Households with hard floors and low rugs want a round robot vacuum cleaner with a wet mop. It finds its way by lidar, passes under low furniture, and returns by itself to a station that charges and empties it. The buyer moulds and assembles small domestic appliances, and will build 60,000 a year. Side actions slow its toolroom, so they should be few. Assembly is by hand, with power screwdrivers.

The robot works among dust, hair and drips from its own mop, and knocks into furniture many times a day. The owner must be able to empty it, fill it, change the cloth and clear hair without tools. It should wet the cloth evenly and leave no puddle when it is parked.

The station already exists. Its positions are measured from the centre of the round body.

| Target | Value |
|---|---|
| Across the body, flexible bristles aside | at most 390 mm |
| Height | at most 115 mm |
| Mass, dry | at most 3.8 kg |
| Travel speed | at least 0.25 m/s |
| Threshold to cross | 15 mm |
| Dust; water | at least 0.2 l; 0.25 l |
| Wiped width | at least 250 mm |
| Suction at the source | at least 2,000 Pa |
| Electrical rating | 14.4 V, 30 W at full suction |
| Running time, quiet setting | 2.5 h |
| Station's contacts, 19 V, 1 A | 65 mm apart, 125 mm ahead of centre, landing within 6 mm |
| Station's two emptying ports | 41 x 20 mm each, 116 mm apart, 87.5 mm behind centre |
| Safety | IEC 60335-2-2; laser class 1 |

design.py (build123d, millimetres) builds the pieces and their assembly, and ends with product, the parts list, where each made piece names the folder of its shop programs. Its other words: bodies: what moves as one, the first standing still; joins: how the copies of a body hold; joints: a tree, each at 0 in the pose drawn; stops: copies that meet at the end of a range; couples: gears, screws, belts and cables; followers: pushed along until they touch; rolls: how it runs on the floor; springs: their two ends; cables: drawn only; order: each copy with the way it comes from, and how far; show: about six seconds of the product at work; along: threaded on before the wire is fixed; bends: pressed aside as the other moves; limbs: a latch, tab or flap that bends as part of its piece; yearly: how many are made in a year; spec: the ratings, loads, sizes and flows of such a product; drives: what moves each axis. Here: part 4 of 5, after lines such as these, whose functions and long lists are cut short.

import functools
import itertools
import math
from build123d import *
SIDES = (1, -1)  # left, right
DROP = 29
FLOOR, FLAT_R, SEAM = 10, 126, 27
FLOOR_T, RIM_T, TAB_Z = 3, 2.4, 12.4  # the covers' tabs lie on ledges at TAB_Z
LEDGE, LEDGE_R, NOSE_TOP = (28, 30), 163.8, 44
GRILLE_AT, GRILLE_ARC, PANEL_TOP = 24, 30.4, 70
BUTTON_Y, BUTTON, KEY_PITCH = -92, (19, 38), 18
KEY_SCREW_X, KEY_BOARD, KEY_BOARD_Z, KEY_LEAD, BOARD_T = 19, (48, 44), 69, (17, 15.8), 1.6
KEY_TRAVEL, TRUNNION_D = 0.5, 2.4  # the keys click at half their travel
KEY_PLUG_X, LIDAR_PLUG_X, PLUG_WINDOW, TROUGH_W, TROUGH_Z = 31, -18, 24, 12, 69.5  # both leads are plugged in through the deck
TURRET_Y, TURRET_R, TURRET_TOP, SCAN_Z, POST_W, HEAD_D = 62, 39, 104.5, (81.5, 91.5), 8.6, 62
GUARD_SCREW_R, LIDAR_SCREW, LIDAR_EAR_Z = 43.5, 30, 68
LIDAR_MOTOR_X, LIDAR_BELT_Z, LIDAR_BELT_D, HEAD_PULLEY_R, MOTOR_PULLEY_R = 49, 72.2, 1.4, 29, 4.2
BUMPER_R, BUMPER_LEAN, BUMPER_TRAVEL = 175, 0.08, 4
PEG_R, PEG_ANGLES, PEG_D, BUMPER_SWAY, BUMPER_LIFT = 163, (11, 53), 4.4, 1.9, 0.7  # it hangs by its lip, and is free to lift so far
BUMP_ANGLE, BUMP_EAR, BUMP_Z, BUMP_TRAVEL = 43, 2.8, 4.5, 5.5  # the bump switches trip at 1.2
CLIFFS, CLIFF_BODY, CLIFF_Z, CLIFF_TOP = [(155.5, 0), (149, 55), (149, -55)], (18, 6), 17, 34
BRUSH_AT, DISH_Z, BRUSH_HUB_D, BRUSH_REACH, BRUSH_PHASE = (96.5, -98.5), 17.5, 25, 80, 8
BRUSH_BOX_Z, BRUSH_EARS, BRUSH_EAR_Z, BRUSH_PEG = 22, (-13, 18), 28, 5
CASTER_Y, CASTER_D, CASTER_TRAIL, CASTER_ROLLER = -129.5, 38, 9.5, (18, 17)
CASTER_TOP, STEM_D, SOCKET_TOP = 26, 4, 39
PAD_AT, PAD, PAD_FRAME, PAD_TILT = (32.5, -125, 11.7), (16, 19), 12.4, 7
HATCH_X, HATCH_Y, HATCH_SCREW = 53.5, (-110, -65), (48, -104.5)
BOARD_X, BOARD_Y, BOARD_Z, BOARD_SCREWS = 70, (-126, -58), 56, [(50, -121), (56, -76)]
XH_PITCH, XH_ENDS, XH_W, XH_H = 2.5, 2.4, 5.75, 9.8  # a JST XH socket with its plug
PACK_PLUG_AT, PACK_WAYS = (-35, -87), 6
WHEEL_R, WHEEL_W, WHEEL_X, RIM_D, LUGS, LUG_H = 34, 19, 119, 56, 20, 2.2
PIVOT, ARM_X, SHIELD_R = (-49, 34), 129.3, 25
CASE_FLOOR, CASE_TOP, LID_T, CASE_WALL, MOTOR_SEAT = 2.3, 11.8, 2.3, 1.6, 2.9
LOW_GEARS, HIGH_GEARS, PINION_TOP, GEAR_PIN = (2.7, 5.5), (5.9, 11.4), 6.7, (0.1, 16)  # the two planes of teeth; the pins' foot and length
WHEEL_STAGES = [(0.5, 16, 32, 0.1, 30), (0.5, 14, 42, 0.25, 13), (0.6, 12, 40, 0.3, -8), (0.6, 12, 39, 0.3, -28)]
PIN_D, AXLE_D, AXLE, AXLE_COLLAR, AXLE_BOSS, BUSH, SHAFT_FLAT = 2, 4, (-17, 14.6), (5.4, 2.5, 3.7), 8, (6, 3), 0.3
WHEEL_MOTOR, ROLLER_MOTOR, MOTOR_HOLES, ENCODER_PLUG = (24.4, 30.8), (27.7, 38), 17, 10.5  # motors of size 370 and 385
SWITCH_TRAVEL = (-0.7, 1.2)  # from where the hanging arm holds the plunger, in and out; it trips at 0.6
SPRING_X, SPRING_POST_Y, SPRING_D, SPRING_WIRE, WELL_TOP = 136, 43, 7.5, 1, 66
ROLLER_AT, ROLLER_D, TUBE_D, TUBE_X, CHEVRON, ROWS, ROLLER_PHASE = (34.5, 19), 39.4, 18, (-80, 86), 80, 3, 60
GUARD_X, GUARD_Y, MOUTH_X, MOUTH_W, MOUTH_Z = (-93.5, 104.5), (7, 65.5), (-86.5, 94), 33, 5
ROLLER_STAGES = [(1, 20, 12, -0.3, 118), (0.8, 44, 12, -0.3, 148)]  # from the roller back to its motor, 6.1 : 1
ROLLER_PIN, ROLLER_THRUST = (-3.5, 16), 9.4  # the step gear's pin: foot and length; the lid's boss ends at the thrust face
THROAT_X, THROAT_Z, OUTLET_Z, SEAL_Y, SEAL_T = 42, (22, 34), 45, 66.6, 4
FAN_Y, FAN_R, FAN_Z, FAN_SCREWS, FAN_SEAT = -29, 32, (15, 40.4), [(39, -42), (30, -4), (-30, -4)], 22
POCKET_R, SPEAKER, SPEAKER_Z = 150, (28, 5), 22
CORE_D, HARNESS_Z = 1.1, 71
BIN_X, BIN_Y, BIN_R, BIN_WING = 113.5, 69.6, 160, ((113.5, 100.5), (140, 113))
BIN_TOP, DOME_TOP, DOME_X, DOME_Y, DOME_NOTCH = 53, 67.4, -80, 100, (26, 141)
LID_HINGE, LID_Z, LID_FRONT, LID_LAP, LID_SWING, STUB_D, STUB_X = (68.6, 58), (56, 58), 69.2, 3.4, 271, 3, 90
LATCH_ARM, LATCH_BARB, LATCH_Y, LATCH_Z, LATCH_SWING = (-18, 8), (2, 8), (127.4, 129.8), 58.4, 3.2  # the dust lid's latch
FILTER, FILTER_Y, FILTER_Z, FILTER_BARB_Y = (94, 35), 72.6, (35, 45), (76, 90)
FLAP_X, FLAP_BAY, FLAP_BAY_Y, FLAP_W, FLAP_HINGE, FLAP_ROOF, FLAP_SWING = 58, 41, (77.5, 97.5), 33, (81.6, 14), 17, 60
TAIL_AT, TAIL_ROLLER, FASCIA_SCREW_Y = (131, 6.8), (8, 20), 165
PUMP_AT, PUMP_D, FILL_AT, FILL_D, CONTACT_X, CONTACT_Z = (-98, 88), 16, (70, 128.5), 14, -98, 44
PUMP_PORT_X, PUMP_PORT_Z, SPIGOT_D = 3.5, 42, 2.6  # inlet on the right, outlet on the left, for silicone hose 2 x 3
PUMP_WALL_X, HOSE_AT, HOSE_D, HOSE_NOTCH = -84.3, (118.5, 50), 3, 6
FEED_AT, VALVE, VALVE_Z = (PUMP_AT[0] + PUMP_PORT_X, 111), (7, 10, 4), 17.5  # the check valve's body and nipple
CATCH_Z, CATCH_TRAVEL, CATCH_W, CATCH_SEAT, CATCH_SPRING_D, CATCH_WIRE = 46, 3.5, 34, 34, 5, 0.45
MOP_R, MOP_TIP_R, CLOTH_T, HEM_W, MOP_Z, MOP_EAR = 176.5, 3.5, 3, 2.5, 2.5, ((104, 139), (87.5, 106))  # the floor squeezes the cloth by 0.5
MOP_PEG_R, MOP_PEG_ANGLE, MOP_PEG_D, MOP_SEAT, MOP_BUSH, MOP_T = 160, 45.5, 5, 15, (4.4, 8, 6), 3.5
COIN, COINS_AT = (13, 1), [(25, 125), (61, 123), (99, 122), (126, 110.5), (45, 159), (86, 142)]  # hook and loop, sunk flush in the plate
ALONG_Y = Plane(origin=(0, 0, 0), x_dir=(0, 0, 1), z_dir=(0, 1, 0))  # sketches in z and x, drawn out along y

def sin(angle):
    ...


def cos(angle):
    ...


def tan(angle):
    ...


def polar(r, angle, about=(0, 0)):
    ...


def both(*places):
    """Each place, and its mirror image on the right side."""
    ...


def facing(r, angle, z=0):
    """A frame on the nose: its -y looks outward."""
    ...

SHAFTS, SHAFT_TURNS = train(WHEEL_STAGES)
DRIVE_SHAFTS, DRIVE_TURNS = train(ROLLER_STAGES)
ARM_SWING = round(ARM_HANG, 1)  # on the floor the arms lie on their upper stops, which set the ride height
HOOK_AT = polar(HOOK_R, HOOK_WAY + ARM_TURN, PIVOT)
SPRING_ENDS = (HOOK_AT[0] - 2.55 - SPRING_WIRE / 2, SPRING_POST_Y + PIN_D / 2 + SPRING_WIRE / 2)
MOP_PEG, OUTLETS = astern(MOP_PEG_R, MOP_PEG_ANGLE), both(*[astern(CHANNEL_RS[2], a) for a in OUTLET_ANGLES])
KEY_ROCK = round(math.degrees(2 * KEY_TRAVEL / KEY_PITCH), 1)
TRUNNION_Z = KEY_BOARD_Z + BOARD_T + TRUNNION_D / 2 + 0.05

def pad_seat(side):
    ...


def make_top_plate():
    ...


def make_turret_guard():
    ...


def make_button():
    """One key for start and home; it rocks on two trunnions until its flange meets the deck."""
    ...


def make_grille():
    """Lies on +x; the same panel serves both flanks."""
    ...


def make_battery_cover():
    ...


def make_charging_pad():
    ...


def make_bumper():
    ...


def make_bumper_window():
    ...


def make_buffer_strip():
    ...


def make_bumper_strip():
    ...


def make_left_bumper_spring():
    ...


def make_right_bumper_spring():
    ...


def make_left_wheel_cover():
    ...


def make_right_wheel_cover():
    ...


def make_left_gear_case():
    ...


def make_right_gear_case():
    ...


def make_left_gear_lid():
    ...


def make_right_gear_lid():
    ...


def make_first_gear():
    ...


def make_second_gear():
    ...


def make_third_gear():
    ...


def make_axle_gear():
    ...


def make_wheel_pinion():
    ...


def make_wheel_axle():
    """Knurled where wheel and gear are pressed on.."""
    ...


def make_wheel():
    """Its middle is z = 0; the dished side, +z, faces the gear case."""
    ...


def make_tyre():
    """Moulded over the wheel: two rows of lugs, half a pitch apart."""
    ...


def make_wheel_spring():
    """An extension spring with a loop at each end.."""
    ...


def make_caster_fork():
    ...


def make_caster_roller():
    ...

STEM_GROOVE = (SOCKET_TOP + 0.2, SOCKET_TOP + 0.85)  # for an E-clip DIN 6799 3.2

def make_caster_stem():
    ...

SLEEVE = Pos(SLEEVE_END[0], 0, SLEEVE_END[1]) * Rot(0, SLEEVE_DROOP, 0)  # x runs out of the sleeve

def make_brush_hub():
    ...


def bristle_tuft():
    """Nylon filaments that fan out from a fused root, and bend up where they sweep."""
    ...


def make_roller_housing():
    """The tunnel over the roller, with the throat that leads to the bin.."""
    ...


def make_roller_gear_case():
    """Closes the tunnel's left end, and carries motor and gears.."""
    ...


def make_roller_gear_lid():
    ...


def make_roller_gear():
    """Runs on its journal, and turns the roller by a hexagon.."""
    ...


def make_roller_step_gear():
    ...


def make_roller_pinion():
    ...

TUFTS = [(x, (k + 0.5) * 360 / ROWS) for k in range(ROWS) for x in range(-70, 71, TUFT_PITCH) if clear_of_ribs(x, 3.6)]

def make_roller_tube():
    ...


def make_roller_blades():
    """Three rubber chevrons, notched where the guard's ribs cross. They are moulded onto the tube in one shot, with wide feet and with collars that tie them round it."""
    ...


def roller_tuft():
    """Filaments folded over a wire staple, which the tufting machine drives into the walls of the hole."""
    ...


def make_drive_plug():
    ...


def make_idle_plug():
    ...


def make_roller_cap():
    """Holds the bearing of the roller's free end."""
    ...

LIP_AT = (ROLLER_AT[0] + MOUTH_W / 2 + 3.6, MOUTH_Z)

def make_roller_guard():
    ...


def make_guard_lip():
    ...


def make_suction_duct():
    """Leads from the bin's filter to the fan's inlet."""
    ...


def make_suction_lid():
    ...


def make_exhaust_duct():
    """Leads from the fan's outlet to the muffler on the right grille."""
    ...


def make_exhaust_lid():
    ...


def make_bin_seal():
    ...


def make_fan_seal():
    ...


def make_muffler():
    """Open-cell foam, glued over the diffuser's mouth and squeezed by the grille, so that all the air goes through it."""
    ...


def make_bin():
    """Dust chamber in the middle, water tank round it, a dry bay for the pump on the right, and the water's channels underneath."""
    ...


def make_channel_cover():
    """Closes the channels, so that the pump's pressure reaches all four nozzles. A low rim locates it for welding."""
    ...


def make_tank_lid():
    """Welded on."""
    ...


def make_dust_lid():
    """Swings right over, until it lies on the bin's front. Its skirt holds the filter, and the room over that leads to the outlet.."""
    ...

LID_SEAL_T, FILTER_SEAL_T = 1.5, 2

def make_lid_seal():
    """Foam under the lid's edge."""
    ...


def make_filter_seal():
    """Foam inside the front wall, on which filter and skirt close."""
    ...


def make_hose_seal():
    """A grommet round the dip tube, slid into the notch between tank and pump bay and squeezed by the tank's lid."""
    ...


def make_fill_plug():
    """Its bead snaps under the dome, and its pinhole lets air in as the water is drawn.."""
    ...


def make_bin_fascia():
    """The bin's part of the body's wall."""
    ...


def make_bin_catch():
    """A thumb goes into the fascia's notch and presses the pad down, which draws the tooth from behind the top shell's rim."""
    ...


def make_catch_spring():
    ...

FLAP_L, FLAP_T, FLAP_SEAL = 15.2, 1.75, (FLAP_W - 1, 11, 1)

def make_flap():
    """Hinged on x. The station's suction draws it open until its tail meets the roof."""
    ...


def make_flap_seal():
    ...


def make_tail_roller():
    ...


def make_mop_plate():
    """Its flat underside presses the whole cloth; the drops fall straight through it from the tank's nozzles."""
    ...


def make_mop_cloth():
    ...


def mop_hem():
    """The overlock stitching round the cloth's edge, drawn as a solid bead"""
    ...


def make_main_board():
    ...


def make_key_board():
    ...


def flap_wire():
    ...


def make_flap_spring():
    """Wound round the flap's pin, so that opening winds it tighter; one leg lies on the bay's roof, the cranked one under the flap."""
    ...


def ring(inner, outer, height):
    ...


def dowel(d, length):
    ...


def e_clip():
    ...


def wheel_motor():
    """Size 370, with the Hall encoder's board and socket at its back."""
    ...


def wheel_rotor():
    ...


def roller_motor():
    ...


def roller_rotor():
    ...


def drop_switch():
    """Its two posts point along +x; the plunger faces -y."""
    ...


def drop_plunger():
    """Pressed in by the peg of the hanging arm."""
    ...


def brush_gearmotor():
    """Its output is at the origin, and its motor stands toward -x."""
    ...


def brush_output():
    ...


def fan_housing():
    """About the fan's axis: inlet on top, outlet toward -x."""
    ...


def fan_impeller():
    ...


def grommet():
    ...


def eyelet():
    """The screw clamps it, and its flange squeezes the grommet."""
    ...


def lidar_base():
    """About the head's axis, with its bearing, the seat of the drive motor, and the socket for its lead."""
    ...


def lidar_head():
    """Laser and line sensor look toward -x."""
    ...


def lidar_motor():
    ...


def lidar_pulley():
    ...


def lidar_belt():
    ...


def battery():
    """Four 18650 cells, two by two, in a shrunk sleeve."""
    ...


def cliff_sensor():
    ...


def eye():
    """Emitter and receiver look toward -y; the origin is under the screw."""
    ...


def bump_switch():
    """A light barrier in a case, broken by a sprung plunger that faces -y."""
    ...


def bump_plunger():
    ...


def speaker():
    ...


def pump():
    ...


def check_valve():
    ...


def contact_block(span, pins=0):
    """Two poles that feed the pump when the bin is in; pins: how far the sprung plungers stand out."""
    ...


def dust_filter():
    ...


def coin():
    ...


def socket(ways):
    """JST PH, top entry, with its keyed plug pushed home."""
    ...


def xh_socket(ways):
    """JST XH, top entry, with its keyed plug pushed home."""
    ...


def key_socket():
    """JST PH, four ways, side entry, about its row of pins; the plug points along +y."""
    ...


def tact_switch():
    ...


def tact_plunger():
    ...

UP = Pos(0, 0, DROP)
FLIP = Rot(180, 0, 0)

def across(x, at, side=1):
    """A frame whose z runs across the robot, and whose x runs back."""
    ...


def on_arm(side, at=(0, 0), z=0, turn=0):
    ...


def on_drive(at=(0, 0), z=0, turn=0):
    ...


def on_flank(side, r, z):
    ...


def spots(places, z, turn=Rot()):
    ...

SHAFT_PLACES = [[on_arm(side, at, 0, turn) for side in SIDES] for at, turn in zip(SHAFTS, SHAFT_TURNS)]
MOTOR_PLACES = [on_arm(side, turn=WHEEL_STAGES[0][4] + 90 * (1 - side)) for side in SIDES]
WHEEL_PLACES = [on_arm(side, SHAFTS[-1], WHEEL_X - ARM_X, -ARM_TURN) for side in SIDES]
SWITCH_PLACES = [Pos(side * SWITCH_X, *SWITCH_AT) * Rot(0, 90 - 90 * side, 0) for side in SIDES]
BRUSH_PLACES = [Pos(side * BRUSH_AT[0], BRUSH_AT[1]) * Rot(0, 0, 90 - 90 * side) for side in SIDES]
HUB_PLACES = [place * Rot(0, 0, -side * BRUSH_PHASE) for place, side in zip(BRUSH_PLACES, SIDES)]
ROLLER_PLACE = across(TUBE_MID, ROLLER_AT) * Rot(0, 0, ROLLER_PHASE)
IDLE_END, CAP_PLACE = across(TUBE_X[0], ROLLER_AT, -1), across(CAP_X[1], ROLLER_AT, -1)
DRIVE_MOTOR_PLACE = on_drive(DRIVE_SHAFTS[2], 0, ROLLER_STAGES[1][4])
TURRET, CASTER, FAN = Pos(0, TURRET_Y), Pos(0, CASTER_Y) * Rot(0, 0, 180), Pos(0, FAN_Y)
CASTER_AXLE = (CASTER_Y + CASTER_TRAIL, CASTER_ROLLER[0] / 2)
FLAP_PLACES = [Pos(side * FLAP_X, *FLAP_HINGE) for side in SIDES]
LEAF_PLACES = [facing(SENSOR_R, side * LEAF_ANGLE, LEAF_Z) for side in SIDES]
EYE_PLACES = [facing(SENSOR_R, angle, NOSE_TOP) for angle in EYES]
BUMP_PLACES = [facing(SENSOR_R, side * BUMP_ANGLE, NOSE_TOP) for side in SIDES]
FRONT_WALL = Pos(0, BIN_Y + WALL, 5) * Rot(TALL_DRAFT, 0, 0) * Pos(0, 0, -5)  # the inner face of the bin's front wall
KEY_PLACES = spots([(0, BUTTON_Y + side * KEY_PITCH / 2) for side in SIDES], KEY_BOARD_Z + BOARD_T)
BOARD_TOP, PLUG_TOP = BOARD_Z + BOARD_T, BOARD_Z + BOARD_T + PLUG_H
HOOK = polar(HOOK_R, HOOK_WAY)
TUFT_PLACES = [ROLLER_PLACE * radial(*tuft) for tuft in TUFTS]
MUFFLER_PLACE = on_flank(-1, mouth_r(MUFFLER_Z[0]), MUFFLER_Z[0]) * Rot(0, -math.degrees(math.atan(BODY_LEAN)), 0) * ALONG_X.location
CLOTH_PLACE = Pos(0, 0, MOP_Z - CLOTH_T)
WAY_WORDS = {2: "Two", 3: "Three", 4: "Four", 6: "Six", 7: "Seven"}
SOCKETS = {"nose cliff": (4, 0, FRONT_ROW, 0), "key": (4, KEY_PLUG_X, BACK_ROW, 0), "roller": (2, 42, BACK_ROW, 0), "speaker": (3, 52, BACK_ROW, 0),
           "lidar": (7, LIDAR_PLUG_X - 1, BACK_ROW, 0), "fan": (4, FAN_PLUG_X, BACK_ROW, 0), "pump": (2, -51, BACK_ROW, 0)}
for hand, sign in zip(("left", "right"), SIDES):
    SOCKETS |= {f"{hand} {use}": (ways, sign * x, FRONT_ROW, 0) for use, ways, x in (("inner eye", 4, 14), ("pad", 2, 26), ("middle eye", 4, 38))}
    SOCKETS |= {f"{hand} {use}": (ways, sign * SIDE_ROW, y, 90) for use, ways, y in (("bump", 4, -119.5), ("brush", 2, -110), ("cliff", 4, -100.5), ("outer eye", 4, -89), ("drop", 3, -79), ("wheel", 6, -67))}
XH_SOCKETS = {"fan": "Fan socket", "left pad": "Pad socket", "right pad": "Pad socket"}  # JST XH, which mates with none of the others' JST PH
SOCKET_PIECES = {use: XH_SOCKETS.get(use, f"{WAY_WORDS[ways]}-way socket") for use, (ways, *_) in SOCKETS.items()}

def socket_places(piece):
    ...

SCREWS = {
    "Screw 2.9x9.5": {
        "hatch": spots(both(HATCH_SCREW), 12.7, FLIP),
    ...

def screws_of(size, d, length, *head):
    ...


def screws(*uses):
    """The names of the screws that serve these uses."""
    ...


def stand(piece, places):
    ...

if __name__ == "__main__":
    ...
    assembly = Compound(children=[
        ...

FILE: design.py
        UP * make_top_plate(),  # Top plate-1
        UP * TURRET * make_turret_guard(),  # Turret guard-1
        UP * make_button(),  # Button-1
        *stand(make_grille(), [on_flank(side, 0, 0) for side in SIDES]),  # Grille
        UP * make_battery_cover(),  # Battery cover-1
        *stand(make_charging_pad(), [pad_seat(side) for side in SIDES]),  # Charging pad
        UP * make_bumper(),  # Bumper-1
        UP * make_bumper_window(),  # Bumper window-1
        UP * make_buffer_strip(),  # Buffer strip-1
        UP * make_bumper_strip(),  # Bumper strip-1
        UP * LEAF_PLACES[0] * make_left_bumper_spring(),  # Left bumper spring-1
        UP * LEAF_PLACES[1] * make_right_bumper_spring(),  # Right bumper spring-1
        UP * make_left_wheel_cover(),  # Left wheel cover-1
        UP * make_right_wheel_cover(),  # Right wheel cover-1
        UP * on_arm(1) * make_left_gear_case(),  # Left gear case-1
        UP * on_arm(-1) * make_right_gear_case(),  # Right gear case-1
        UP * on_arm(1) * make_left_gear_lid(),  # Left gear lid-1
        UP * on_arm(-1) * make_right_gear_lid(),  # Right gear lid-1
        *stand(wheel_motor(), MOTOR_PLACES),  # Wheel motor
        *stand(wheel_rotor(), SHAFT_PLACES[0]),  # Wheel rotor
        *stand(make_wheel_pinion(), SHAFT_PLACES[0]),  # Wheel pinion
        *stand(make_first_gear(), SHAFT_PLACES[1]),  # First gear
        *stand(make_second_gear(), SHAFT_PLACES[2]),  # Second gear
        *stand(make_third_gear(), SHAFT_PLACES[3]),  # Third gear
        *stand(make_axle_gear(), SHAFT_PLACES[4]),  # Axle gear
        *stand(dowel(PIN_D, GEAR_PIN[1]), [on_arm(side, at, GEAR_PIN[0]) for side in SIDES for at in SHAFTS[1:-1]]),  # Gear pin
        *stand(make_wheel_axle(), SHAFT_PLACES[4]),  # Wheel axle
        *stand(ring(AXLE_D + 0.04, BUSH[0] + 0.04, BUSH[1]), [p * Pos(0, 0, z) for z in (-AXLE_BOSS, CASE_TOP) for p in SHAFT_PLACES[4]]),  # Axle bush
        *stand(make_wheel(), WHEEL_PLACES),  # Wheel
        *stand(make_tyre(), WHEEL_PLACES),  # Tyre
        *stand(make_wheel_spring(), [Pos(side * SPRING_X, SPRING_ENDS[0], HOOK_AT[1]) * ALONG_Y.location for side in SIDES]),  # Wheel spring
        *stand(ring(2.7, 6, 0.5), [on_arm(side, HOOK, 11) for side in SIDES]),  # Hook washer
        *stand(dowel(PIN_D, 8), [across(side * SPRING_X - 4, (SPRING_POST_Y, HOOK_AT[1])) for side in SIDES]),  # Anchor pin
        *stand(drop_switch(), SWITCH_PLACES),  # Drop switch
        *stand(drop_plunger(), SWITCH_PLACES),  # Drop plunger
        UP * CASTER * make_caster_fork(),  # Caster fork-1
        UP * CASTER * make_caster_stem(),  # Caster stem-1
        UP * across(0, CASTER_AXLE) * make_caster_roller(),  # Caster roller-1
        UP * across(-12, CASTER_AXLE) * dowel(PIN_D, 24),  # Caster pin-1
        UP * CASTER * Pos(0, 0, STEM_GROOVE[0]) * e_clip(),  # Caster clip-1
        *stand(brush_gearmotor(), BRUSH_PLACES),  # Brush gearmotor
        *stand(brush_output(), HUB_PLACES),  # Brush output
        *stand(make_brush_hub(), HUB_PLACES),  # Brush hub
        *stand(bristle_tuft(), [p * Rot(0, 0, 120 * k) * SLEEVE for p in HUB_PLACES for k in range(3)]),  # Bristle tuft
        UP * make_roller_housing(),  # Roller housing-1
        UP * on_drive() * make_roller_gear_case(),  # Roller gear case-1
        UP * on_drive() * make_roller_gear_lid(),  # Roller gear lid-1
        UP * on_drive() * make_roller_gear(),  # Roller gear-1
        UP * on_drive(DRIVE_SHAFTS[1], 0, DRIVE_TURNS[1]) * make_roller_step_gear(),  # Roller step gear-1
        UP * on_drive(DRIVE_SHAFTS[2], 0, DRIVE_TURNS[2]) * make_roller_pinion(),  # Roller pinion-1
        UP * DRIVE_MOTOR_PLACE * roller_motor(),  # Roller motor-1
        UP * on_drive(DRIVE_SHAFTS[2], 0, DRIVE_TURNS[2]) * roller_rotor(),  # Roller rotor-1
        UP * on_drive(DRIVE_SHAFTS[1], ROLLER_PIN[0]) * dowel(3, ROLLER_PIN[1]),  # Roller pin-1
        UP * IDLE_END * Pos(0, 0, -5.4) * dowel(3, 12),  # Idle pin-1
        UP * ROLLER_PLACE * make_roller_tube(),  # Roller tube-1
        UP * ROLLER_PLACE * make_roller_blades(),  # Roller blades-1
        *stand(roller_tuft(), TUFT_PLACES),  # Roller tuft
        UP * across(TUBE_X[1], ROLLER_AT) * make_drive_plug(),  # Drive plug-1
        UP * IDLE_END * make_idle_plug(),  # Idle plug-1
        UP * CAP_PLACE * make_roller_cap(),  # Roller cap-1
        UP * CAP_PLACE * Pos(0, 0, 0.6) * ring(3, 4.3, 3),  # Bearing inner ring-1
        UP * CAP_PLACE * Pos(0, 0, 0.6) * ring(4.3, 7, 3),  # Bearing outer ring-1
        UP * make_roller_guard(),  # Roller guard-1
        UP * Pos(0, *LIP_AT) * make_guard_lip(),  # Guard lip-1
        UP * FAN * fan_housing(),  # Fan housing-1
        UP * FAN * fan_impeller(),  # Fan impeller-1
        *stand(grommet(), spots(FAN_SCREWS, FAN_SEAT)),  # Grommet
        *stand(eyelet(), spots(FAN_SCREWS, FAN_SEAT)),  # Eyelet
        UP * FAN * Pos(0, 0, FAN_Z[1]) * make_fan_seal(),  # Fan seal-1
        UP * make_suction_duct(),  # Suction duct-1
        UP * make_suction_lid(),  # Suction lid-1
        UP * make_exhaust_duct(),  # Exhaust duct-1
        UP * make_exhaust_lid(),  # Exhaust lid-1
        UP * Pos(0, SEAL_Y + SEAL_T) * Rot(90, 0, 0) * make_bin_seal(),  # Bin seal-1
        UP * MUFFLER_PLACE * make_muffler(),  # Muffler-1
        UP * on_flank(1, POCKET_R, SPEAKER_Z) * speaker(),  # Speaker-1
        UP * TURRET * lidar_base(),  # Lidar base-1
        UP * TURRET * lidar_head(),  # Lidar head-1
        UP * TURRET * Pos(LIDAR_MOTOR_X, 0) * lidar_motor(),  # Lidar motor-1
        UP * TURRET * Pos(LIDAR_MOTOR_X, 0) * lidar_pulley(),  # Lidar pulley-1
        UP * TURRET * Pos(0, 0, LIDAR_BELT_Z) * lidar_belt(),  # Lidar belt-1
        UP * battery(),  # Battery-1
        UP * Pos(0, 0, BOARD_Z) * make_main_board(),  # Main board-1
        *stand(socket(2), socket_places("Two-way socket")),  # Two-way socket
        *stand(socket(3), socket_places("Three-way socket")),  # Three-way socket
        *stand(socket(4), socket_places("Four-way socket")),  # Four-way socket
        *stand(socket(6), socket_places("Six-way socket")),  # Six-way socket
        *stand(socket(7), socket_places("Seven-way socket")),  # Seven-way socket
        *stand(xh_socket(4), socket_places("Fan socket")),  # Fan socket
        *stand(xh_socket(2), socket_places("Pad socket")),  # Pad socket
        UP * Pos(*PACK_PLUG_AT, BOARD_Z) * Rot(0, 0, 90) * FLIP * xh_socket(PACK_WAYS),  # Battery socket-1
        UP * Pos(0, BUTTON_Y, KEY_BOARD_Z) * make_key_board(),  # Key board-1
        UP * Pos(KEY_LEAD[0], BUTTON_Y + KEY_LEAD[1], KEY_BOARD_Z) * key_socket(),  # Key socket-1
        *stand(tact_switch(), KEY_PLACES),  # Tact switch
        *stand(tact_plunger(), KEY_PLACES),  # Tact plunger
        *stand(cliff_sensor(), [facing(*c) for c in CLIFFS]),  # Cliff sensor
        *stand(eye(), EYE_PLACES),  # Obstacle sensor
        *stand(bump_switch(), BUMP_PLACES),  # Bump switch
        *stand(bump_plunger(), BUMP_PLACES),  # Bump plunger
        UP * Pos(CONTACT_X, 0) * contact_block((BIN_Y - 4.2, BIN_Y - 1), 0.6),  # Sprung contacts-1
        UP * Pos(CONTACT_X, 0) * contact_block((BIN_Y - 0.4, BIN_Y + 3.9)),  # Bin contacts-1
        UP * make_bin(),  # Bin-1
        UP * make_channel_cover(),  # Channel cover-1
        UP * make_tank_lid(),  # Tank lid-1

        UP * make_dust_lid(),  # Dust lid-1
        UP * Pos(0, 0, LID_Z[0] - LID_SEAL_T) * make_lid_seal(),  # Lid seal-1
        UP * FRONT_WALL * Pos(0, FILTER_SEAL_T) * Rot(90, 0, 0) * make_filter_seal(),  # Filter seal-1
        UP * across(PUMP_WALL_X, HOSE_AT) * make_hose_seal(),  # Hose seal-1
        UP * Pos(0, FILTER_Y) * dust_filter(),  # Filter-1
        UP * Pos(*FILL_AT) * Rot(0, 0, 65) * make_fill_plug(),  # Fill plug-1
        UP * Pos(*PUMP_AT) * pump(),  # Pump-1
        UP * Pos(*FEED_AT, VALVE_Z) * check_valve(),  # Check valve-1
        UP * make_bin_fascia(),  # Bin fascia-1
        UP * make_bin_catch(),  # Bin catch-1
        UP * Pos(0, FASCIA_SCREW_Y, CATCH_SEAT) * make_catch_spring(),  # Catch spring-1
        *stand(make_flap(), FLAP_PLACES),  # Flap
        *stand(make_flap_seal(), [p * Pos(0, 0, FLAP_T) for p in FLAP_PLACES]),  # Flap seal
        *stand(make_flap_spring(), [across(side * FLAP_X, FLAP_HINGE, -1) for side in SIDES]),  # Flap spring
        *stand(dowel(PIN_D, 40), [across(side * FLAP_X - 20, FLAP_HINGE) for side in SIDES]),  # Flap pin
        UP * across(0, TAIL_AT) * make_tail_roller(),  # Tail roller-1
        UP * across(-13, TAIL_AT) * dowel(PIN_D, 26),  # Tail pin-1
        *stand(ring(*MOP_BUSH), spots(both(MOP_PEG), MOP_SEAT)),  # Mop bush
        UP * make_mop_plate(),  # Mop plate-1
        *stand(coin(), spots(both(*COINS_AT), MOP_Z)),  # Hook and loop
        UP * CLOTH_PLACE * make_mop_cloth(),  # Mop cloth-1
        UP * CLOTH_PLACE * mop_hem(),  # Mop hem-1
        *screws_of("Screw 2.9x9.5", 2.9, 9.5, 5.5, 2.41, 2.32),  # Screw 2.9x9.5
        *screws_of("Screw 2.9x13", 2.9, 13, 5.5, 2.41, 2.32),  # Screw 2.9x13
        *screws_of("Screw 2.2x8", 2.2, 8, 4.2, 1.83, 1.76),  # Screw 2.2x8
        *screws_of("Screw M3x6", 3, 6, 5.6, 2.4, 0.36),  # Screw M3x6
        *screws_of("Screw M2.5x5", 2.5, 5, 5, 2.1, 0.3),  # Screw M2.5x5
    ])

# ---------------------------------------------------------------- the product
BLACK, GLOSS, GREY, SMOKED, GEARS = "#161616 plastic", "#2a2a2c plastic", "#8f8c86 plastic", "#242424 plastic", "#ece8dc plastic"
MADE = {
    ("PC-ABS V0", BLACK): ["Chassis", "Top shell", "Battery cover"],  # they shut in the cells and the charger
    ("PC-ABS", BLACK): ["Turret guard", "Bumper", "Bumper strip", "Bin fascia"],
    ("ABS", BLACK): ["Grille", "Button", "Left wheel cover", "Right wheel cover", "Left gear case", "Right gear case", "Left gear lid", "Right gear lid", "Wheel", "Roller housing", "Roller gear lid",
                     "Roller tube", "Drive plug", "Idle plug", "Roller guard", "Bin catch", "Flap", "Mop plate"],
    ("PC", GLOSS): ["Top plate", "Bumper window"],  # the window's black dye passes infrared
    ("PC", SMOKED): ["Bin", "Channel cover", "Tank lid", "Dust lid"],
    ("ABS", GREY): ["Suction duct", "Suction lid", "Exhaust duct", "Exhaust lid"],
    ("acetal (POM)", GEARS): ["Wheel pinion", "First gear", "Second gear", "Third gear", "Axle gear", "Roller gear", "Roller step gear", "Roller pinion"],
    ("acetal (POM)", BLACK): ["Caster fork", "Caster roller", "Brush hub", "Roller cap", "Tail roller"],
    ("PA6", BLACK): ["Roller gear case"],
    ("TPE", "#6a6a6a plastic"): ["Buffer strip"],
    ("TPE", "black rubber"): ["Tyre", "Roller blades", "Guard lip"],
    ("silicone", "black rubber"): ["Fill plug", "Hose seal"],
    ("foam", "black rubber"): ["Bin seal", "Lid seal", "Filter seal", "Flap seal", "Fan seal", "Muffler"],
    ("fabric", "#8fbcec plastic"): ["Mop cloth"],  # dyed microfibre with a pile, drawn smooth
    ("brass C260", "nickel"): ["Charging pad"],
    ("cold-heading steel C10C", "zinc steel"): ["Wheel axle", "Caster stem"],
    ("stainless spring steel 301", "stainless steel"): ["Left bumper spring", "Right bumper spring", "Flap spring"],
    ("spring steel", "zinc steel"): ["Wheel spring", "Catch spring"],
    ("FR4", "#1c4f9c plastic"): ["Main board", "Key board"]}
SPRINGY = ["Left bumper spring", "Right bumper spring", "Flap spring"]
STANDARD = {"Screw M3x6": "ISO7045 M3x6", "Screw M2.5x5": "ISO7045 M2.5x5", "Roller pin": "ISO2338 3x16",
            "Hook washer": "ISO7089 M2.5", "Caster clip": "DIN6799 3.2", "Bearing inner ring": "BEARING 683", "Bearing outer ring": "BEARING 683"}


def bought(name, finish, material, grams, **more):
    return {"bought": name, "finish": finish, "material": material, "grams": grams, **more}


def face_threads(d, pitch, depth):
    return [{"male": False, "d": d, "pitch": pitch, "from": [0, side * MOTOR_HOLES / 2, 0], "to": [0, side * MOTOR_HOLES / 2, -depth]} for side in SIDES]


WHEEL_UNIT, ROLLER_UNIT = "DC motor 370, 14.4 V 3 W 5200 rpm, with Hall encoder", "DC motor 385, 14.4 V 7 W 6100 rpm"
BRUSH_UNIT, FAN_UNIT = "DC gear motor 14.4 V 0.8 W 160 rpm, 45:1, with PTC and ribbed square output", "brushless blower motor 14.4 V 18 W 2200 Pa, with centrifugal fan and driver"
LIDAR_UNIT, SPIN_UNIT = "360 degree triangulation lidar 5 V 1.2 W, class 1", "DC motor 300, 5 V 0.3 W, with pulley"
DROP_UNIT, KEY_UNIT = "sealed subminiature microswitch 30 V 0.1 A, 1.9 mm travel, with lead", "tactile switch 6 x 6 x 3.5, 0.5 mm travel"
BUMP_UNIT = "optical limit switch 3.3 V, with sprung plunger, 5.5 mm travel"
pieces = {name: {"folder": name.lower().replace(" ", "_"), "material": material, "finish": finish, **({"flexible": True} if name in SPRINGY else {})} for (material, finish), names in MADE.items() for name in names}
pieces["Charging pad"]["set"] = True
pieces |= {name: {"bought": size} for name, size in STANDARD.items()}
# The knurls stand 0.25 over the pins' size and bite into the plastic; they are drawn plain
pieces |= {f"{use} pin": bought(f"knurled pin {d} x {length}", "stainless steel", "stainless steel 304", round(0.0062 * d * d * length, 2))
           for use, d, length in (("Caster", 2, 24), ("Flap", 2, 40), ("Tail", 2, 26), ("Anchor", 2, 8), ("Idle", 3, 12))}
pieces["Gear pin"] = bought("hardened gear shaft 2 x 16, knurled over 2 mm at one end", "steel", "steel", 0.39)
pieces |= {size: {"bought": size.replace("Screw", "TAPPING"), "finish": "blackened steel"} for size in SCREWS if size not in STANDARD}
pieces |= {
    "Wheel motor": bought(WHEEL_UNIT, "zinc steel", "steel", 42, threads=face_threads(3, 0.5, 3.6)), "Wheel rotor": bought(WHEEL_UNIT, "copper", "steel", 20),
    "Roller motor": bought(ROLLER_UNIT, "zinc steel", "steel", 52, threads=face_threads(2.5, 0.45, 3.6)), "Roller rotor": bought(ROLLER_UNIT, "copper", "steel", 28),
    "Brush gearmotor": bought(BRUSH_UNIT, "zinc steel", "steel", 52), "Brush output": bought(BRUSH_UNIT, GEARS, "acetal (POM)", 2),
    "Fan housing": bought(FAN_UNIT, BLACK, "PC-ABS", 105), "Fan impeller": bought(FAN_UNIT, GREY, "PC-ABS", 25),
    "Lidar base": bought(LIDAR_UNIT, BLACK, "PC-ABS", 75), "Lidar head": bought(LIDAR_UNIT, BLACK, "PC-ABS", 70),
    "Lidar motor": bought(SPIN_UNIT, "zinc steel", "steel", 15), "Lidar pulley": bought(SPIN_UNIT, GEARS, "acetal (POM)", 7),
    "Lidar belt": bought("round belt 1.4 x 200", "black rubber", "rubber", 0.4),  # stretched by 10 % to its path of 219.5
    "Battery": bought("Li-ion battery pack 4 x 18650, 14.4 V 3200 mAh, with protection and thermistor", "#2d62c4 plastic", "PVC", 200),
    "Axle bush": bought("sintered bronze bush 4 x 6 x 3", "bronze", "sintered bronze", 0.35),
    "Drop switch": bought(DROP_UNIT, BLACK, "PA6", 1), "Drop plunger": bought(DROP_UNIT, "red plastic", "PA6", 0.05),
    "Tact switch": bought(KEY_UNIT, BLACK, "PA6", 0.2), "Tact plunger": bought(KEY_UNIT, GREY, "PA6", 0.05),
    "Cliff sensor": bought("infrared cliff sensor 3.3 V, with enable input", "#3a3a3e plastic", "PC", 3),
    "Obstacle sensor": bought("infrared proximity and beacon sensor 3.3 V, with enable input", BLACK, "PC", 3),
    "Bump switch": bought(BUMP_UNIT, BLACK, "PC", 1.5), "Bump plunger": bought(BUMP_UNIT, GEARS, "acetal (POM)", 0.1),
    "Speaker": bought("speaker 28 x 28, 8 ohm 1 W", BLACK, "ABS", 7),
    "Pump": bought("micro diaphragm water pump 5 V 0.5 W", GEARS, "ABS", 16),
    "Check valve": bought("spring check valve 7 x 10 for hose 2 x 3, opens at 3 kPa", "white plastic", "ABS", 0.4),
    "Sprung contacts": bought("pogo pin connector, 2 poles", BLACK, "PA6", 0.8), "Bin contacts": bought("pogo target connector, 2 poles", BLACK, "PA6", 0.8),
    "Filter": bought("pleated HEPA filter 94 x 35 x 10, with mesh and foam rim", "white plastic", "PP", 12),
    "Grommet": bought("rubber grommet 6 x 2, bore 4", "black rubber", "rubber", 0.2),
    "Eyelet": bought("flanged spacer 3.1 x 4 x 6", "brass", "brass", 0.4),
    "Mop bush": bought("rubber bush 4.4 x 8 x 6", "black rubber", "rubber NBR", 0.25),
    "Hook and loop": bought("hook and loop coin 13", "white plastic", "fabric", 0.1),  # both halves as one; the cloth peels off between them
    "Bristle tuft": bought("nylon bristle bundle, 0.2 mm filaments", "#3b3b3b plastic", "PA6", 0.8, flexible=True),
    "Roller tuft": bought("nylon bristle tuft, 0.15 mm filaments, with wire staple", "#262626 plastic", "PA6", 0.07, flexible=True),  # drawn solid
    "Mop hem": bought("polyester overlock thread", "#8fbcec plastic", "fabric", 1.5),
    "Battery socket": bought("JST XH socket and plug, 6 ways, 3 A", "white plastic", "PA6", 1.3), "Key socket": bought("JST PH side-entry socket and plug, 4 ways, 2 A", "white plastic", "PA6", 0.6),
    "Fan socket": bought("JST XH socket and plug, 4 ways, 3 A", "white plastic", "PA6", 0.9), "Pad socket": bought("JST XH socket and plug, 2 ways, 3 A", "white plastic", "PA6", 0.5),
    **{f"{word}-way socket": bought(f"JST PH socket and plug, {ways} ways, 2 A", "white plastic", "PA6", 0.15 * ways) for ways, word in WAY_WORDS.items()}}


def copies(name, *numbers):
    return [f"{name}-{k}" for k in numbers]


def ones(*names, k=1):
    return [f"{name}-{k}" for name in names]


def point(p):
    """A place on the body, in the product's frame."""
    x, y, z = p.position if isinstance(p, Location) else p
    return [round(x, 3), round(y, 3), round(z + DROP, 3)]


def hinge(name, on, at, axis, **more):
    return {"name": name, "type": "hinge", "on": on, "moves": name, "at": point(at), "axis": axis, **more}


def slide(name, on, at, axis, travel, **more):
    return {**hinge(name, on, at, axis, **more), "type": "slide", "range": [0, travel]}


def put(names, way=None, travel=40, path=None):
    step = {"put": names if isinstance(names, list) else [names]}
    return step | ({"path": path} if path else {"from": list(way), "travel": travel} if way else {})


def each(names, way, travel=40):
    return [put(name, way, travel) for name in names]


def group(name, *steps):
    return {"group": name, "steps": list(steps)}


def swung(name, at, angle, path):
    """Hooked in at one edge, and swung shut."""
    return put(name, path=path) | {"turn": {"at": point(at), "axis": [1, 0, 0], "angle": angle}}


def drive(joint, by, rated, peak, rpm):
    return {"joint": joint, "by": by, "rated": rated, "peak": peak, "speed": 6 * rpm}


X, Y, Z = [1, 0, 0], [0, 1, 0], [0, 0, 1]
ABOVE, BELOW, LEFT, RIGHT, BACK, FRONT = Z, [0, 0, -1], X, [-1, 0, 0], Y, [0, -1, 0]
ALL_SOCKETS = [f"{piece}-{k + 1}" for piece in sorted(set(SOCKET_PIECES.values())) for k in range(len(socket_places(piece)))]
BIN_OUT = 180
KEYS = ("home key", "start key")
BRISTLES, COINS = copies("Roller tuft", *range(1, len(TUFTS) + 1)), copies("Hook and loop", *range(1, 2 * len(COINS_AT) + 1))

bodies = {
    "frame": ["Chassis-1"],
    "bumper": ones("Bumper", "Bumper window", "Buffer strip", "Bumper strip") + screws("strip"),
    "button": ["Button-1"], "home key": ["Tact plunger-1"], "start key": ["Tact plunger-2"],
    "caster": ones("Caster fork", "Caster stem", "Caster pin", "Caster clip"),
    "caster roller": ["Caster roller-1"],
    "roller": ones("Roller tube", "Roller blades", "Drive plug", "Idle plug", "Roller gear", "Bearing inner ring", "Idle pin") + BRISTLES,
    "roller step gear": ["Roller step gear-1"],
    "roller rotor": ones("Roller rotor", "Roller pinion"),
    "lidar": ["Lidar head-1"],
    "lidar rotor": ["Lidar pulley-1"],
    "fan": ["Fan impeller-1"],
    "bin": ones("Bin", "Channel cover", "Tank lid", "Filter seal", "Hose seal", "Fill plug", "Pump", "Check valve", "Bin contacts", "Bin fascia", "Catch spring", "Tail pin", "Mop plate", "Mop cloth", "Mop hem")
    + screws("fascia") + COINS + [name for k in (1, 2) for name in ones("Flap pin", "Flap spring", "Mop bush", k=k)],
    "catch": ["Bin catch-1"],
    "dust lid": ones("Dust lid", "Lid seal", "Filter"),
    "tail roller": ["Tail roller-1"]}
joints = [
    slide("bumper", "frame", (0, -PEG_R, LEDGE[0]), Y, BUMPER_TRAVEL),  # as it goes in it can also float aside by BUMPER_SWAY
    hinge("button", "frame", (0, BUTTON_Y, TRUNNION_Z), X, range=[-KEY_ROCK, KEY_ROCK]),
    *[slide(key, "frame", place, BELOW, KEY_TRAVEL) | {"range": [-KEY_TRAVEL, KEY_TRAVEL]} for key, place in zip(KEYS, KEY_PLACES)],
    hinge("caster", "frame", (0, CASTER_Y, CASTER_TOP), Z),
    hinge("caster roller", "caster", (0, *CASTER_AXLE), X),
    hinge("roller", "frame", (0, *ROLLER_AT), X),
    hinge("roller step gear", "frame", on_drive(DRIVE_SHAFTS[1], 6), X),
    hinge("roller rotor", "frame", on_drive(DRIVE_SHAFTS[2]), X),
    hinge("lidar", "frame", (0, TURRET_Y, LIDAR_EAR_Z), Z),
    hinge("lidar rotor", "frame", (LIDAR_MOTOR_X, TURRET_Y, LIDAR_EAR_Z), Z),
    hinge("fan", "frame", (0, FAN_Y, FAN_SEAT), Z),
    slide("bin", "frame", (0, 100, BIN_TOP), Y, BIN_OUT, comes_out=True, after={"catch": CATCH_TRAVEL}),
    slide("catch", "bin", (0, FASCIA_SCREW_Y, CATCH_Z), BELOW, CATCH_TRAVEL),
    hinge("dust lid", "bin", (0, *LID_HINGE), X, range=[0, LID_SWING], after={"catch": CATCH_TRAVEL, "bin": BIN_OUT, "lid latch": LATCH_SWING}, holds_by="hand"),  # shut, its latch holds it
    hinge("tail roller", "bin", (0, *TAIL_AT), X)]
limbs = [{"name": "lid latch", "of": "Dust lid-1", "box": [[LATCH_ARM[0], LATCH_Y[0] - 0.5, LID_Z[0] - 1], [LATCH_ARM[1] + 1, LATCH_Y[1] + 2, DOME_TOP + 1]],
          "at": point((LATCH_ARM[0], sum(LATCH_Y) / 2, LID_Z[1])), "axis": BELOW, "range": [0, LATCH_SWING]}]
stops = [{"joint": "bumper", "at": at, "between": ["Bumper strip-1", "Chassis-1"]} for at in (0, BUMPER_TRAVEL)]
followers = [{"joint": key, "between": [f"Tact plunger-{k + 1}", "Button-1"], "toward": -1} for k, key in enumerate(KEYS)]
couples = [
    {"follows": "roller step gear", "drive": "roller", "ratio": -ROLLER_STAGES[0][1] / ROLLER_STAGES[0][2], "between": ones("Roller step gear", "Roller gear")},
    {"follows": "roller rotor", "drive": "roller step gear", "ratio": -ROLLER_STAGES[1][1] / ROLLER_STAGES[1][2], "between": ones("Roller pinion", "Roller step gear")},
    {"follows": "lidar rotor", "drive": "lidar", "between": ones("Lidar pulley", "Lidar head"), "belt": "Lidar belt-1"}]
drives = [
    drive("roller", ones("Roller motor", "Roller rotor"), 0.055, 0.2, 1000),  # the peak is what the controller's limit of 2 A gives
    drive("lidar", ones("Lidar motor", "Lidar pulley"), 0.003, 0.01, 300),
    drive("fan", ones("Fan housing", "Fan impeller"), 0.009, 0.02, 15000)]
springs = [{"copy": "Catch spring-1", "from": ["bin", point((0, FASCIA_SCREW_Y, CATCH_SEAT))], "to": ["catch", point((0, FASCIA_SCREW_Y, CATCH_Z))]}]
joins = [[f"{a}-1", f"{b}-1", word] for a, b, word in (
    ("Top plate", "Top shell", "snap"), ("Bumper window", "Bumper", "weld"), ("Buffer strip", "Bumper", "glue"), ("Caster stem", "Caster fork", "press"), ("Caster pin", "Caster fork", "press"),
    ("Drive plug", "Roller tube", "glue"), ("Idle plug", "Roller tube", "glue"), ("Roller pinion", "Roller rotor", "press"), ("Bearing outer ring", "Roller cap", "press"), ("Guard lip", "Roller guard", "glue"),
    ("Roller guard", "Chassis", "snap"), ("Fan seal", "Fan housing", "glue"), ("Suction lid", "Suction duct", "weld"), ("Exhaust lid", "Exhaust duct", "weld"), ("Bin seal", "Roller housing", "glue"),
    ("Muffler", "Exhaust duct", "glue"), ("Speaker", "Chassis", "glue"), ("Sprung contacts", "Chassis", "glue"), ("Bin contacts", "Bin", "glue"), ("Tank lid", "Bin", "weld"),
    ("Lid seal", "Dust lid", "glue"), ("Filter seal", "Bin", "glue"), ("Filter", "Dust lid", "snap"), ("Fill plug", "Tank lid", "press"), ("Pump", "Bin", "glue"), ("Bin fascia", "Bin", "weld"),
    ("Tail pin", "Bin", "press"), ("Channel cover", "Bin", "weld"), ("Check valve", "Bin", "glue"), ("Mop hem", "Mop cloth", "sew"), ("Roller blades", "Roller tube", "overmould"),
    ("Roller pin", "Roller gear case", "press"), ("Battery socket", "Main board", "solder"), ("Key socket", "Key board", "solder"))]
joins.append(["Lidar motor-1", "Lidar base-1", "press"])
joins += [["Idle pin-1", name, "press"] for name in ones("Idle plug", "Bearing inner ring")]
joins += [[name, "Roller tube-1", "press"] for name in BRISTLES]
joins += [[name, other, word] for name in COINS for other, word in (("Mop plate-1", "glue"), ("Mop cloth-1", "sew"))]
joins += [[name, "Chassis-1", word] for names, word in ((copies("Cliff sensor", 1, 2, 3), "glue"), (copies("Charging pad", 1, 2), "stake"), (copies("Anchor pin", 1, 2), "press")) for name in names]
joins += [[name, "Main board-1", "solder"] for name in ALL_SOCKETS] + [[name, "Key board-1", "solder"] for name in copies("Tact switch", 1, 2)]
bends, modules, hooking, brushes = [], [], [], []

for k, hand, side in zip((1, 2), ("left", "right"), SIDES):
    case, lid, cover = (f"{hand.title()} {name}-1" for name in ("gear case", "gear lid", "wheel cover"))
    arm, wheel, brush, flap, out, inward = f"{hand} arm", f"{hand} wheel", f"{hand} brush", f"{hand} flap", [side, 0, 0], [-side, 0, 0]
    pins, tufts = copies("Gear pin", *range(3 * k - 2, 3 * k + 1)), copies("Bristle tuft", *range(3 * k - 2, 3 * k + 1))
    bushes, switch = copies("Axle bush", k, k + 2), f"{hand} drop switch"
    shafts = [f"{hand} rotor", f"{hand} first gear", f"{hand} second gear", f"{hand} third gear", wheel]
    gears = ones("Wheel pinion", "First gear", "Second gear", "Third gear", "Axle gear", k=k)
    bodies[arm] = [case, lid, *ones("Wheel motor", "Hook washer", k=k), *bushes, *pins, *screws(f"{hand} lid", f"{hand} motor", f"{hand} hook")]
    bodies |= {shaft: [gear] for shaft, gear in zip(shafts, gears)}
    bodies[shafts[0]].append(f"Wheel rotor-{k}")
    bodies[wheel] += ones("Wheel axle", "Wheel", "Tyre", k=k)
    bodies[brush] = ones("Brush output", "Brush hub", k=k) + tufts
    bodies[flap] = ones("Flap", "Flap seal", k=k)
    bodies[switch] = [f"Drop plunger-{k}"]
    joints.append(slide(switch, "frame", SWITCH_PLACES[k - 1] * Pos(-2.9, -3), FRONT, 0) | {"range": list(SWITCH_TRAVEL)})
    bump = f"{hand} bump switch"
    bodies[bump] = [f"Bump plunger-{k}"]
    joints.append(slide(bump, "frame", BUMP_PLACES[k - 1] * Pos(0, -7, BUMP_Z), [round(v, 5) for v in BUMP_PLACES[k - 1].y_axis.direction], BUMP_TRAVEL))
    followers.append({"joint": bump, "between": [f"Bump plunger-{k}", "Bumper-1"], "toward": -1})
    followers.append({"joint": switch, "between": [f"Drop plunger-{k}", case], "toward": 1})
    joints.append(hinge(arm, "frame", (side * WHEEL_X, *PIVOT), X, range=[0, ARM_SWING], holds_by="load", lifted=True))  # the robot's weight folds it; it drops when the robot is lifted
    joints += [hinge(shaft, arm, places[k - 1], X) for shaft, places in zip(shafts, SHAFT_PLACES)]
    joints.append(hinge(brush, "frame", (side * BRUSH_AT[0], BRUSH_AT[1], BRUSH_BOX_Z), Z, after={arm: ARM_SWING}))
    joints.append(hinge(flap, "bin", FLAP_PLACES[k - 1], RIGHT, range=[0, FLAP_SWING]))
    stops += [{"joint": arm, "at": at, "between": [case, cover]} for at in (0, ARM_SWING)]
    stops.append({"joint": flap, "at": FLAP_SWING, "between": [f"Flap-{k}", "Bin-1"]})
    couples += [{"follows": shafts[n], "drive": shafts[n + 1], "ratio": -stage[2] / stage[1], "between": gears[n:n + 2]} for n, stage in reversed(list(enumerate(WHEEL_STAGES)))]
    drives += [drive(wheel, ones("Wheel motor", "Wheel rotor", k=k), 0.25, 0.45, 80), drive(brush, ones("Brush gearmotor", "Brush output", k=k), 0.03, 0.1, 160)]
    springs.append({"copy": f"Wheel spring-{k}", "from": [arm, point((side * SPRING_X, SPRING_ENDS[0], HOOK_AT[1]))], "to": ["frame", point((side * SPRING_X, SPRING_ENDS[1], HOOK_AT[1]))]})
    springs.append({"copy": f"Flap spring-{k}", **{end: [body, point(across(side * FLAP_X, FLAP_HINGE, -1) * Pos(flap_wire() @ t))] for end, body, t in (("from", "bin", 0), ("to", flap, 1))}})
    joins += [[f"{a}-{k}", f"{b}-{k}", word] for a, b, word in (("Wheel pinion", "Wheel rotor", "press"), ("Axle gear", "Wheel axle", "press"), ("Wheel", "Wheel axle", "press"), ("Tyre", "Wheel", "overmould"),
                                                               ("Flap seal", "Flap", "glue"))]
    joins.append([f"Brush hub-{k}", f"Brush output-{k}", "press"])  # the peg's ribs, 0.25 tight, are drawn plain
    joins += [[f"Mop bush-{k}", "Bin-1", "glue"], ["Mop plate-1", f"Mop bush-{k}", "press"]]
    joins += [[bushes[0], case, "press"], [bushes[1], lid, "press"], [f"Drop switch-{k}", cover, "glue"], [f"Flap pin-{k}", "Bin-1", "press"], *[[pin, case, "press"] for pin in pins]]
    joins += [[tuft, f"Brush hub-{k}", "overmould"] for tuft in tufts]
    bends += [[f"{hand.title()} bumper spring-1", "Bumper-1"]]
    modules += [
        group(f"{hand} wheel", put(f"Wheel-{k}"), put(f"Tyre-{k}", out)),
        group(f"{hand} lid", put(lid), put(bushes[1], inward)),
        group(f"{hand} arm", put(case), put(bushes[0], inward), put(ones("Wheel motor", "Wheel rotor", k=k), inward), put(screws(f"{hand} motor"), out), put(gears[0], out), put(pins, out), put(f"Wheel axle-{k}", out),
              *each([gears[1], gears[3], gears[2], gears[4], f"@{hand} lid"], out), put(screws(f"{hand} lid"), out), put(f"@{hand} wheel", inward)),
        group(f"{hand} module", put(cover), put(ones("Drop switch", "Drop plunger", k=k), inward, 6), put(f"@{hand} arm", out, 70))]
    hooking += [  # the spring's front loop goes over the bare peg, and its pin is then pressed down into the fork
        group(f"{hand} spring", put(f"Wheel spring-{k}"), put(f"Anchor pin-{k}", out)), swung(f"@{hand} spring", (0, *HOOK_AT), 20, [[side * 9, 0, 0], [0, 0, 30]]),
        put(f"Hook washer-{k}", out), put(screws(f"{hand} hook"), out)]
    brushes.append(group(brush, put(f"Brush hub-{k}"), *[put(tuft, (HUB_PLACES[k - 1] * Rot(0, 0, 120 * n) * SLEEVE).x_axis.direction) for n, tuft in enumerate(tufts)]))


def outward(place):
    return [round(v, 4) for v in place.z_axis.direction]


order = [
    *modules, *brushes,
    group("caster", put("Caster fork-1"), put("Caster stem-1", ABOVE), group("caster roller", put("Caster roller-1"), put("Caster pin-1", LEFT)), put("@caster roller", BELOW)),
    group("roller head", put("Roller housing-1"),
          group("roller drive", put("Roller gear case-1"), put(ones("Roller motor", "Roller rotor"), RIGHT), put(screws("roller motor"), LEFT),
                *each(ones("Roller pinion", "Roller pin", "Roller gear", "Roller step gear", "Roller gear lid"), LEFT), put(screws("drive lid"), LEFT)),
          put("@roller drive", LEFT, 60), put(screws("drive"), LEFT)),
    group("roller", put("Roller tube-1"), put("Roller blades-1", LEFT, 170), *[put(name, outward(place), 15) for name, place in zip(BRISTLES, TUFT_PLACES)], put("Drive plug-1", LEFT),
          *each(["Idle plug-1", "Idle pin-1", ones("Bearing inner ring", "Bearing outer ring"), "Roller cap-1"], RIGHT)),
    group("guard", put("Roller guard-1"), put("Guard lip-1", BELOW)),
    group("fan", put(ones("Fan housing", "Fan impeller")), *[put(f"Grommet-{n + 1}", Vector(x, y - FAN_Y).normalized(), 15) for n, (x, y) in enumerate(FAN_SCREWS)],
          put(copies("Eyelet", 1, 2, 3), ABOVE), put("Fan seal-1", ABOVE)),
    group("suction duct", put("Suction duct-1"), put("Suction lid-1", ABOVE)),
    group("exhaust duct", put("Exhaust duct-1"), put("Exhaust lid-1", ABOVE), put("Muffler-1", outward(MUFFLER_PLACE))),
    group("main board", put("Main board-1"), put(ALL_SOCKETS, ABOVE), put("Battery socket-1", BELOW)),
    group("key board", put("Key board-1"), *[put(ones("Tact switch", "Tact plunger", k=k), ABOVE) for k in (1, 2)], put("Key socket-1", BELOW)),
    group("lidar", put(ones("Lidar base", "Lidar head")), put(ones("Lidar motor", "Lidar pulley"), BELOW), {"put": ["Lidar belt-1"], "in_place": "wound"}),
    group("top", put("Top shell-1"), put("Button-1", BELOW), put("@key board", BELOW), put(screws("key"), BELOW)),
    group("bumper", put("Bumper-1"), put("Bumper window-1", FRONT, 60), put("Buffer strip-1", FRONT, 60)),
    *[group(f"flap {k}", put(f"Flap-{k}"), put(f"Flap seal-{k}", ABOVE), put(f"Flap spring-{k}", path=[[0, -3, -3], [0, -10, -10]]), put(f"Flap pin-{k}", LEFT, 50)) for k in (1, 2)],
    group("mop", put("Mop plate-1"), put(COINS, BELOW), group("cloth", put("Mop cloth-1"), {"put": ["Mop hem-1"], "in_place": "threaded"}), put("@cloth", BELOW)),
    group("bin", put("Bin-1"), put("Channel cover-1", BELOW), put(ones("Pump", "Check valve", "Bin contacts", "Hose seal"), ABOVE, 60), put("Filter seal-1", path=[[0, 5, 0], [0, 0, 40]]), put(copies("Mop bush", 1, 2), BELOW),
          group("dust lid", put("Dust lid-1"), put("Lid seal-1", BELOW), put("Filter-1", BELOW)),
          group("lids", put("Tank lid-1"), swung("@dust lid", (0, *LID_HINGE), LID_SWING - 1, [[0, 0, -12], [0, -50, 0]]), put("Fill plug-1", ABOVE)), put("@lids", ABOVE),
          group("fascia", put("Bin fascia-1"), put("Catch spring-1", path=[[0, 0, 2], [0, -30, 0]]), put("Bin catch-1", FRONT)), put("@fascia", ABOVE), put(screws("fascia"), BELOW),
          put("@flap 1", BELOW), put("@flap 2", BELOW), group("tail", put("Tail roller-1"), put("Tail pin-1", LEFT)), put("@tail", BELOW)),
    put("Chassis-1"),
    put(copies("Charging pad", 1, 2), [0, -sin(PAD_TILT), -cos(PAD_TILT)]), put("@caster", BELOW, 50), put("Caster clip-1", LEFT, 10),
    put(copies("Cliff sensor", 1, 2, 3) + ones("Speaker", "Sprung contacts", "Left bumper spring", "Right bumper spring"), ABOVE, 60), put(screws("leaf"), ABOVE),
    *[put(ones("Brush gearmotor", "Brush output", k=k), ABOVE, 60) for k in (1, 2)], put(screws("brush"), ABOVE),
    put(copies("Obstacle sensor", *range(1, 7)), ABOVE), *[put(ones("Bump switch", "Bump plunger", k=k), ABOVE) for k in (1, 2)], put(screws("eye", "bump"), ABOVE),
    put("@left module", BELOW, 80), put("@right module", BELOW, 80), put(screws("module"), BELOW),
    *hooking,
    put("@roller head", ABOVE, 70), put(screws("housing"), ABOVE, 60),
    put("@fan", ABOVE, 60), put(screws("fan"), ABOVE), put("@suction duct", ABOVE), put("@exhaust duct", ABOVE, 60), put(screws("suction", "exhaust"), ABOVE), put("Bin seal-1", BACK),
    put("@main board", ABOVE), put(screws("board"), ABOVE),
    put("@bin", BACK, 130), put("Grille-1", ABOVE), put("Grille-2", path=[[0, 0, 2.5], [*polar(30, 180 - GRILLE_AT), 0]]), put("@top", ABOVE, 70), put(screws("shell"), BELOW, 70),
    put("@lidar", ABOVE), put(screws("lidar"), ABOVE), put("Turret guard-1", ABOVE), put(screws("guard"), ABOVE), put("Top plate-1", ABOVE),
    put("@bumper", path=[[0, 0, 8], [0, -60, 0]]), put("Bumper strip-1", BELOW), put(screws("strip"), BELOW),
    put("Battery-1", BELOW, 50), swung("Battery cover-1", (0, HATCH_Y[1], FLOOR), 10, [[0, -2, -0.3], [0, 0, -20]]), put(screws("hatch"), BELOW),
    put("@roller", path=[[-4.4, 0, 0], [0, 0, -50]]), swung("@guard", (0, GUARD_Y[1], FLOOR + FLOOR_T), 20, [[0, -2.8, -0.8], [0, 0, -20]]),
    put("@left brush", BELOW), put("@right brush", BELOW), put("@mop", BELOW)]


def lead(d, finish, *corners, on="frame", end=None):
    """A cable along a line of corners, each rounded to 3.2 diameters. end: the body that carries its last point."""
    line = [Vector(c.position if isinstance(c, Location) else c) for c in corners]
    ways = [(b - a).normalized() for a, b in zip(line, line[1:])]
    through = [(line[0], ways[0])]
    for corner, before, after in zip(line[1:], ways, ways[1:]):
        reach = 3.2 * d * tan(before.get_angle(after) / 2)
        through += [(corner - before * reach, before), (corner + after * reach, after)]
    through.append((line[-1], ways[-1]))
    through = [a for a, b in zip(through, through[1:]) if (a[0] - b[0]).length > 1] + through[-1:]
    owners = [on] * (len(through) - 1) + [end or on]
    return {"d": d, "finish": finish, "through": [[body, point(p), [round(v, 4) for v in way]] for body, (p, way) in zip(owners, through)]}


def twin(colour, *corners, d=CORE_D, **more):
    """A coloured lead and its black return, side by side."""
    line = [Vector(c.position if isinstance(c, Location) else c) for c in corners]
    ways = [(b - a).normalized() for a, b in zip(line, line[1:])]
    beside = next(way for way in ways if abs(way.Z) < 0.5).cross(Vector(Z)).normalized() * (d / 2 + 0.03)
    shifts = [beside]
    for before, after in zip(ways, ways[1:]):
        swing = beside.dot(after) / (1 + before.dot(after))
        shifts.append(beside - before * swing)
        beside = beside - (before + after) * swing
    return [lead(d, f"{finish} plastic", *[p + shift * side for p, shift in zip(line, [*shifts, beside])], **more) for finish, side in zip((colour, "black"), SIDES)]

def from_socket(use, *corners):
    """The corners of a lead that rises from its plug on the main board; those without a height lie just under the deck."""
    _, x, y, _ = SOCKETS[use]
    top = BOARD_TOP + XH_H if use in XH_SOCKETS else PLUG_TOP
    return (x, y, top), *[c if isinstance(c, Location) or len(c) > 2 else (*c, HARNESS_Z) for c in ((x, y), *corners)]


def wired(use, colour, *corners, **more):
    return twin(colour, *from_socket(use, *corners), **more)


# Rails: VBAT 14.4 V (12 to 16.8), 4 A peak, from the pack through its protection, two 3 A contacts of its plug, the 5 A fuse F1 and the power switch Q1.
# The start key or the dock closes Q1; the controller U1 holds it, and a long press, idle time, a low pack or the watchdog opens it, so that nothing drains the pack.
# +5V, 2 A, from the step-down converter U4; +3V3, 0.8 A, from U5. DOCK 19 V 1 A comes from the two charging pads and feeds the four-cell charger U6, which gives 0.8 A through Q2.
# Wheel motors: H-bridges U2 and U3 on VBAT, limited to 0.43 A to spare the gears, by the six-way leads, which also carry +3V3 and both Hall signals. No brakes: the bridges short the windings.
# Roller motor Q3, behind the 1.1 A resetting fuse F2; its shunt lets the controller hold it to 2 A and find a jam. Side brushes Q4 and Q5, poled against each other. All on VBAT.
# Pump Q6 (through the bin's contacts, which also tell that the bin is in) and lidar motor Q7 on +5V. Each has its freewheel diode and its two-way or seven-way lead.
# Fan: VBAT behind the 2 A resetting fuse F3, PWM and tacho, by its four-way lead. Lidar: +5V through Q12, and serial data to the navigation computer U8. Speaker: amplifier U9.
# Cliff and obstacle sensors, bump and drop switches and keys go to inputs of U1. A key, a cliff, or a dropped wheel stops all drives.
# A lead of four or six cores is drawn as two of them, and soldered ends without their dab of hot-melt
ROLLER_LEAD = DRIVE_MOTOR_PLACE * Pos(0, 8.75, -ROLLER_MOTOR[1] - 3)
SPEAKER_LEAD = on_flank(1, POCKET_R, SPEAKER_Z + SPEAKER[0])
SPIN_X, SPIN_Y, INLET_X, PACK_LEAD_X = LIDAR_PLUG_X + 3.5, TURRET_Y - 37.6, PUMP_AT[0] - PUMP_PORT_X, PACK_PLUG_AT[0]
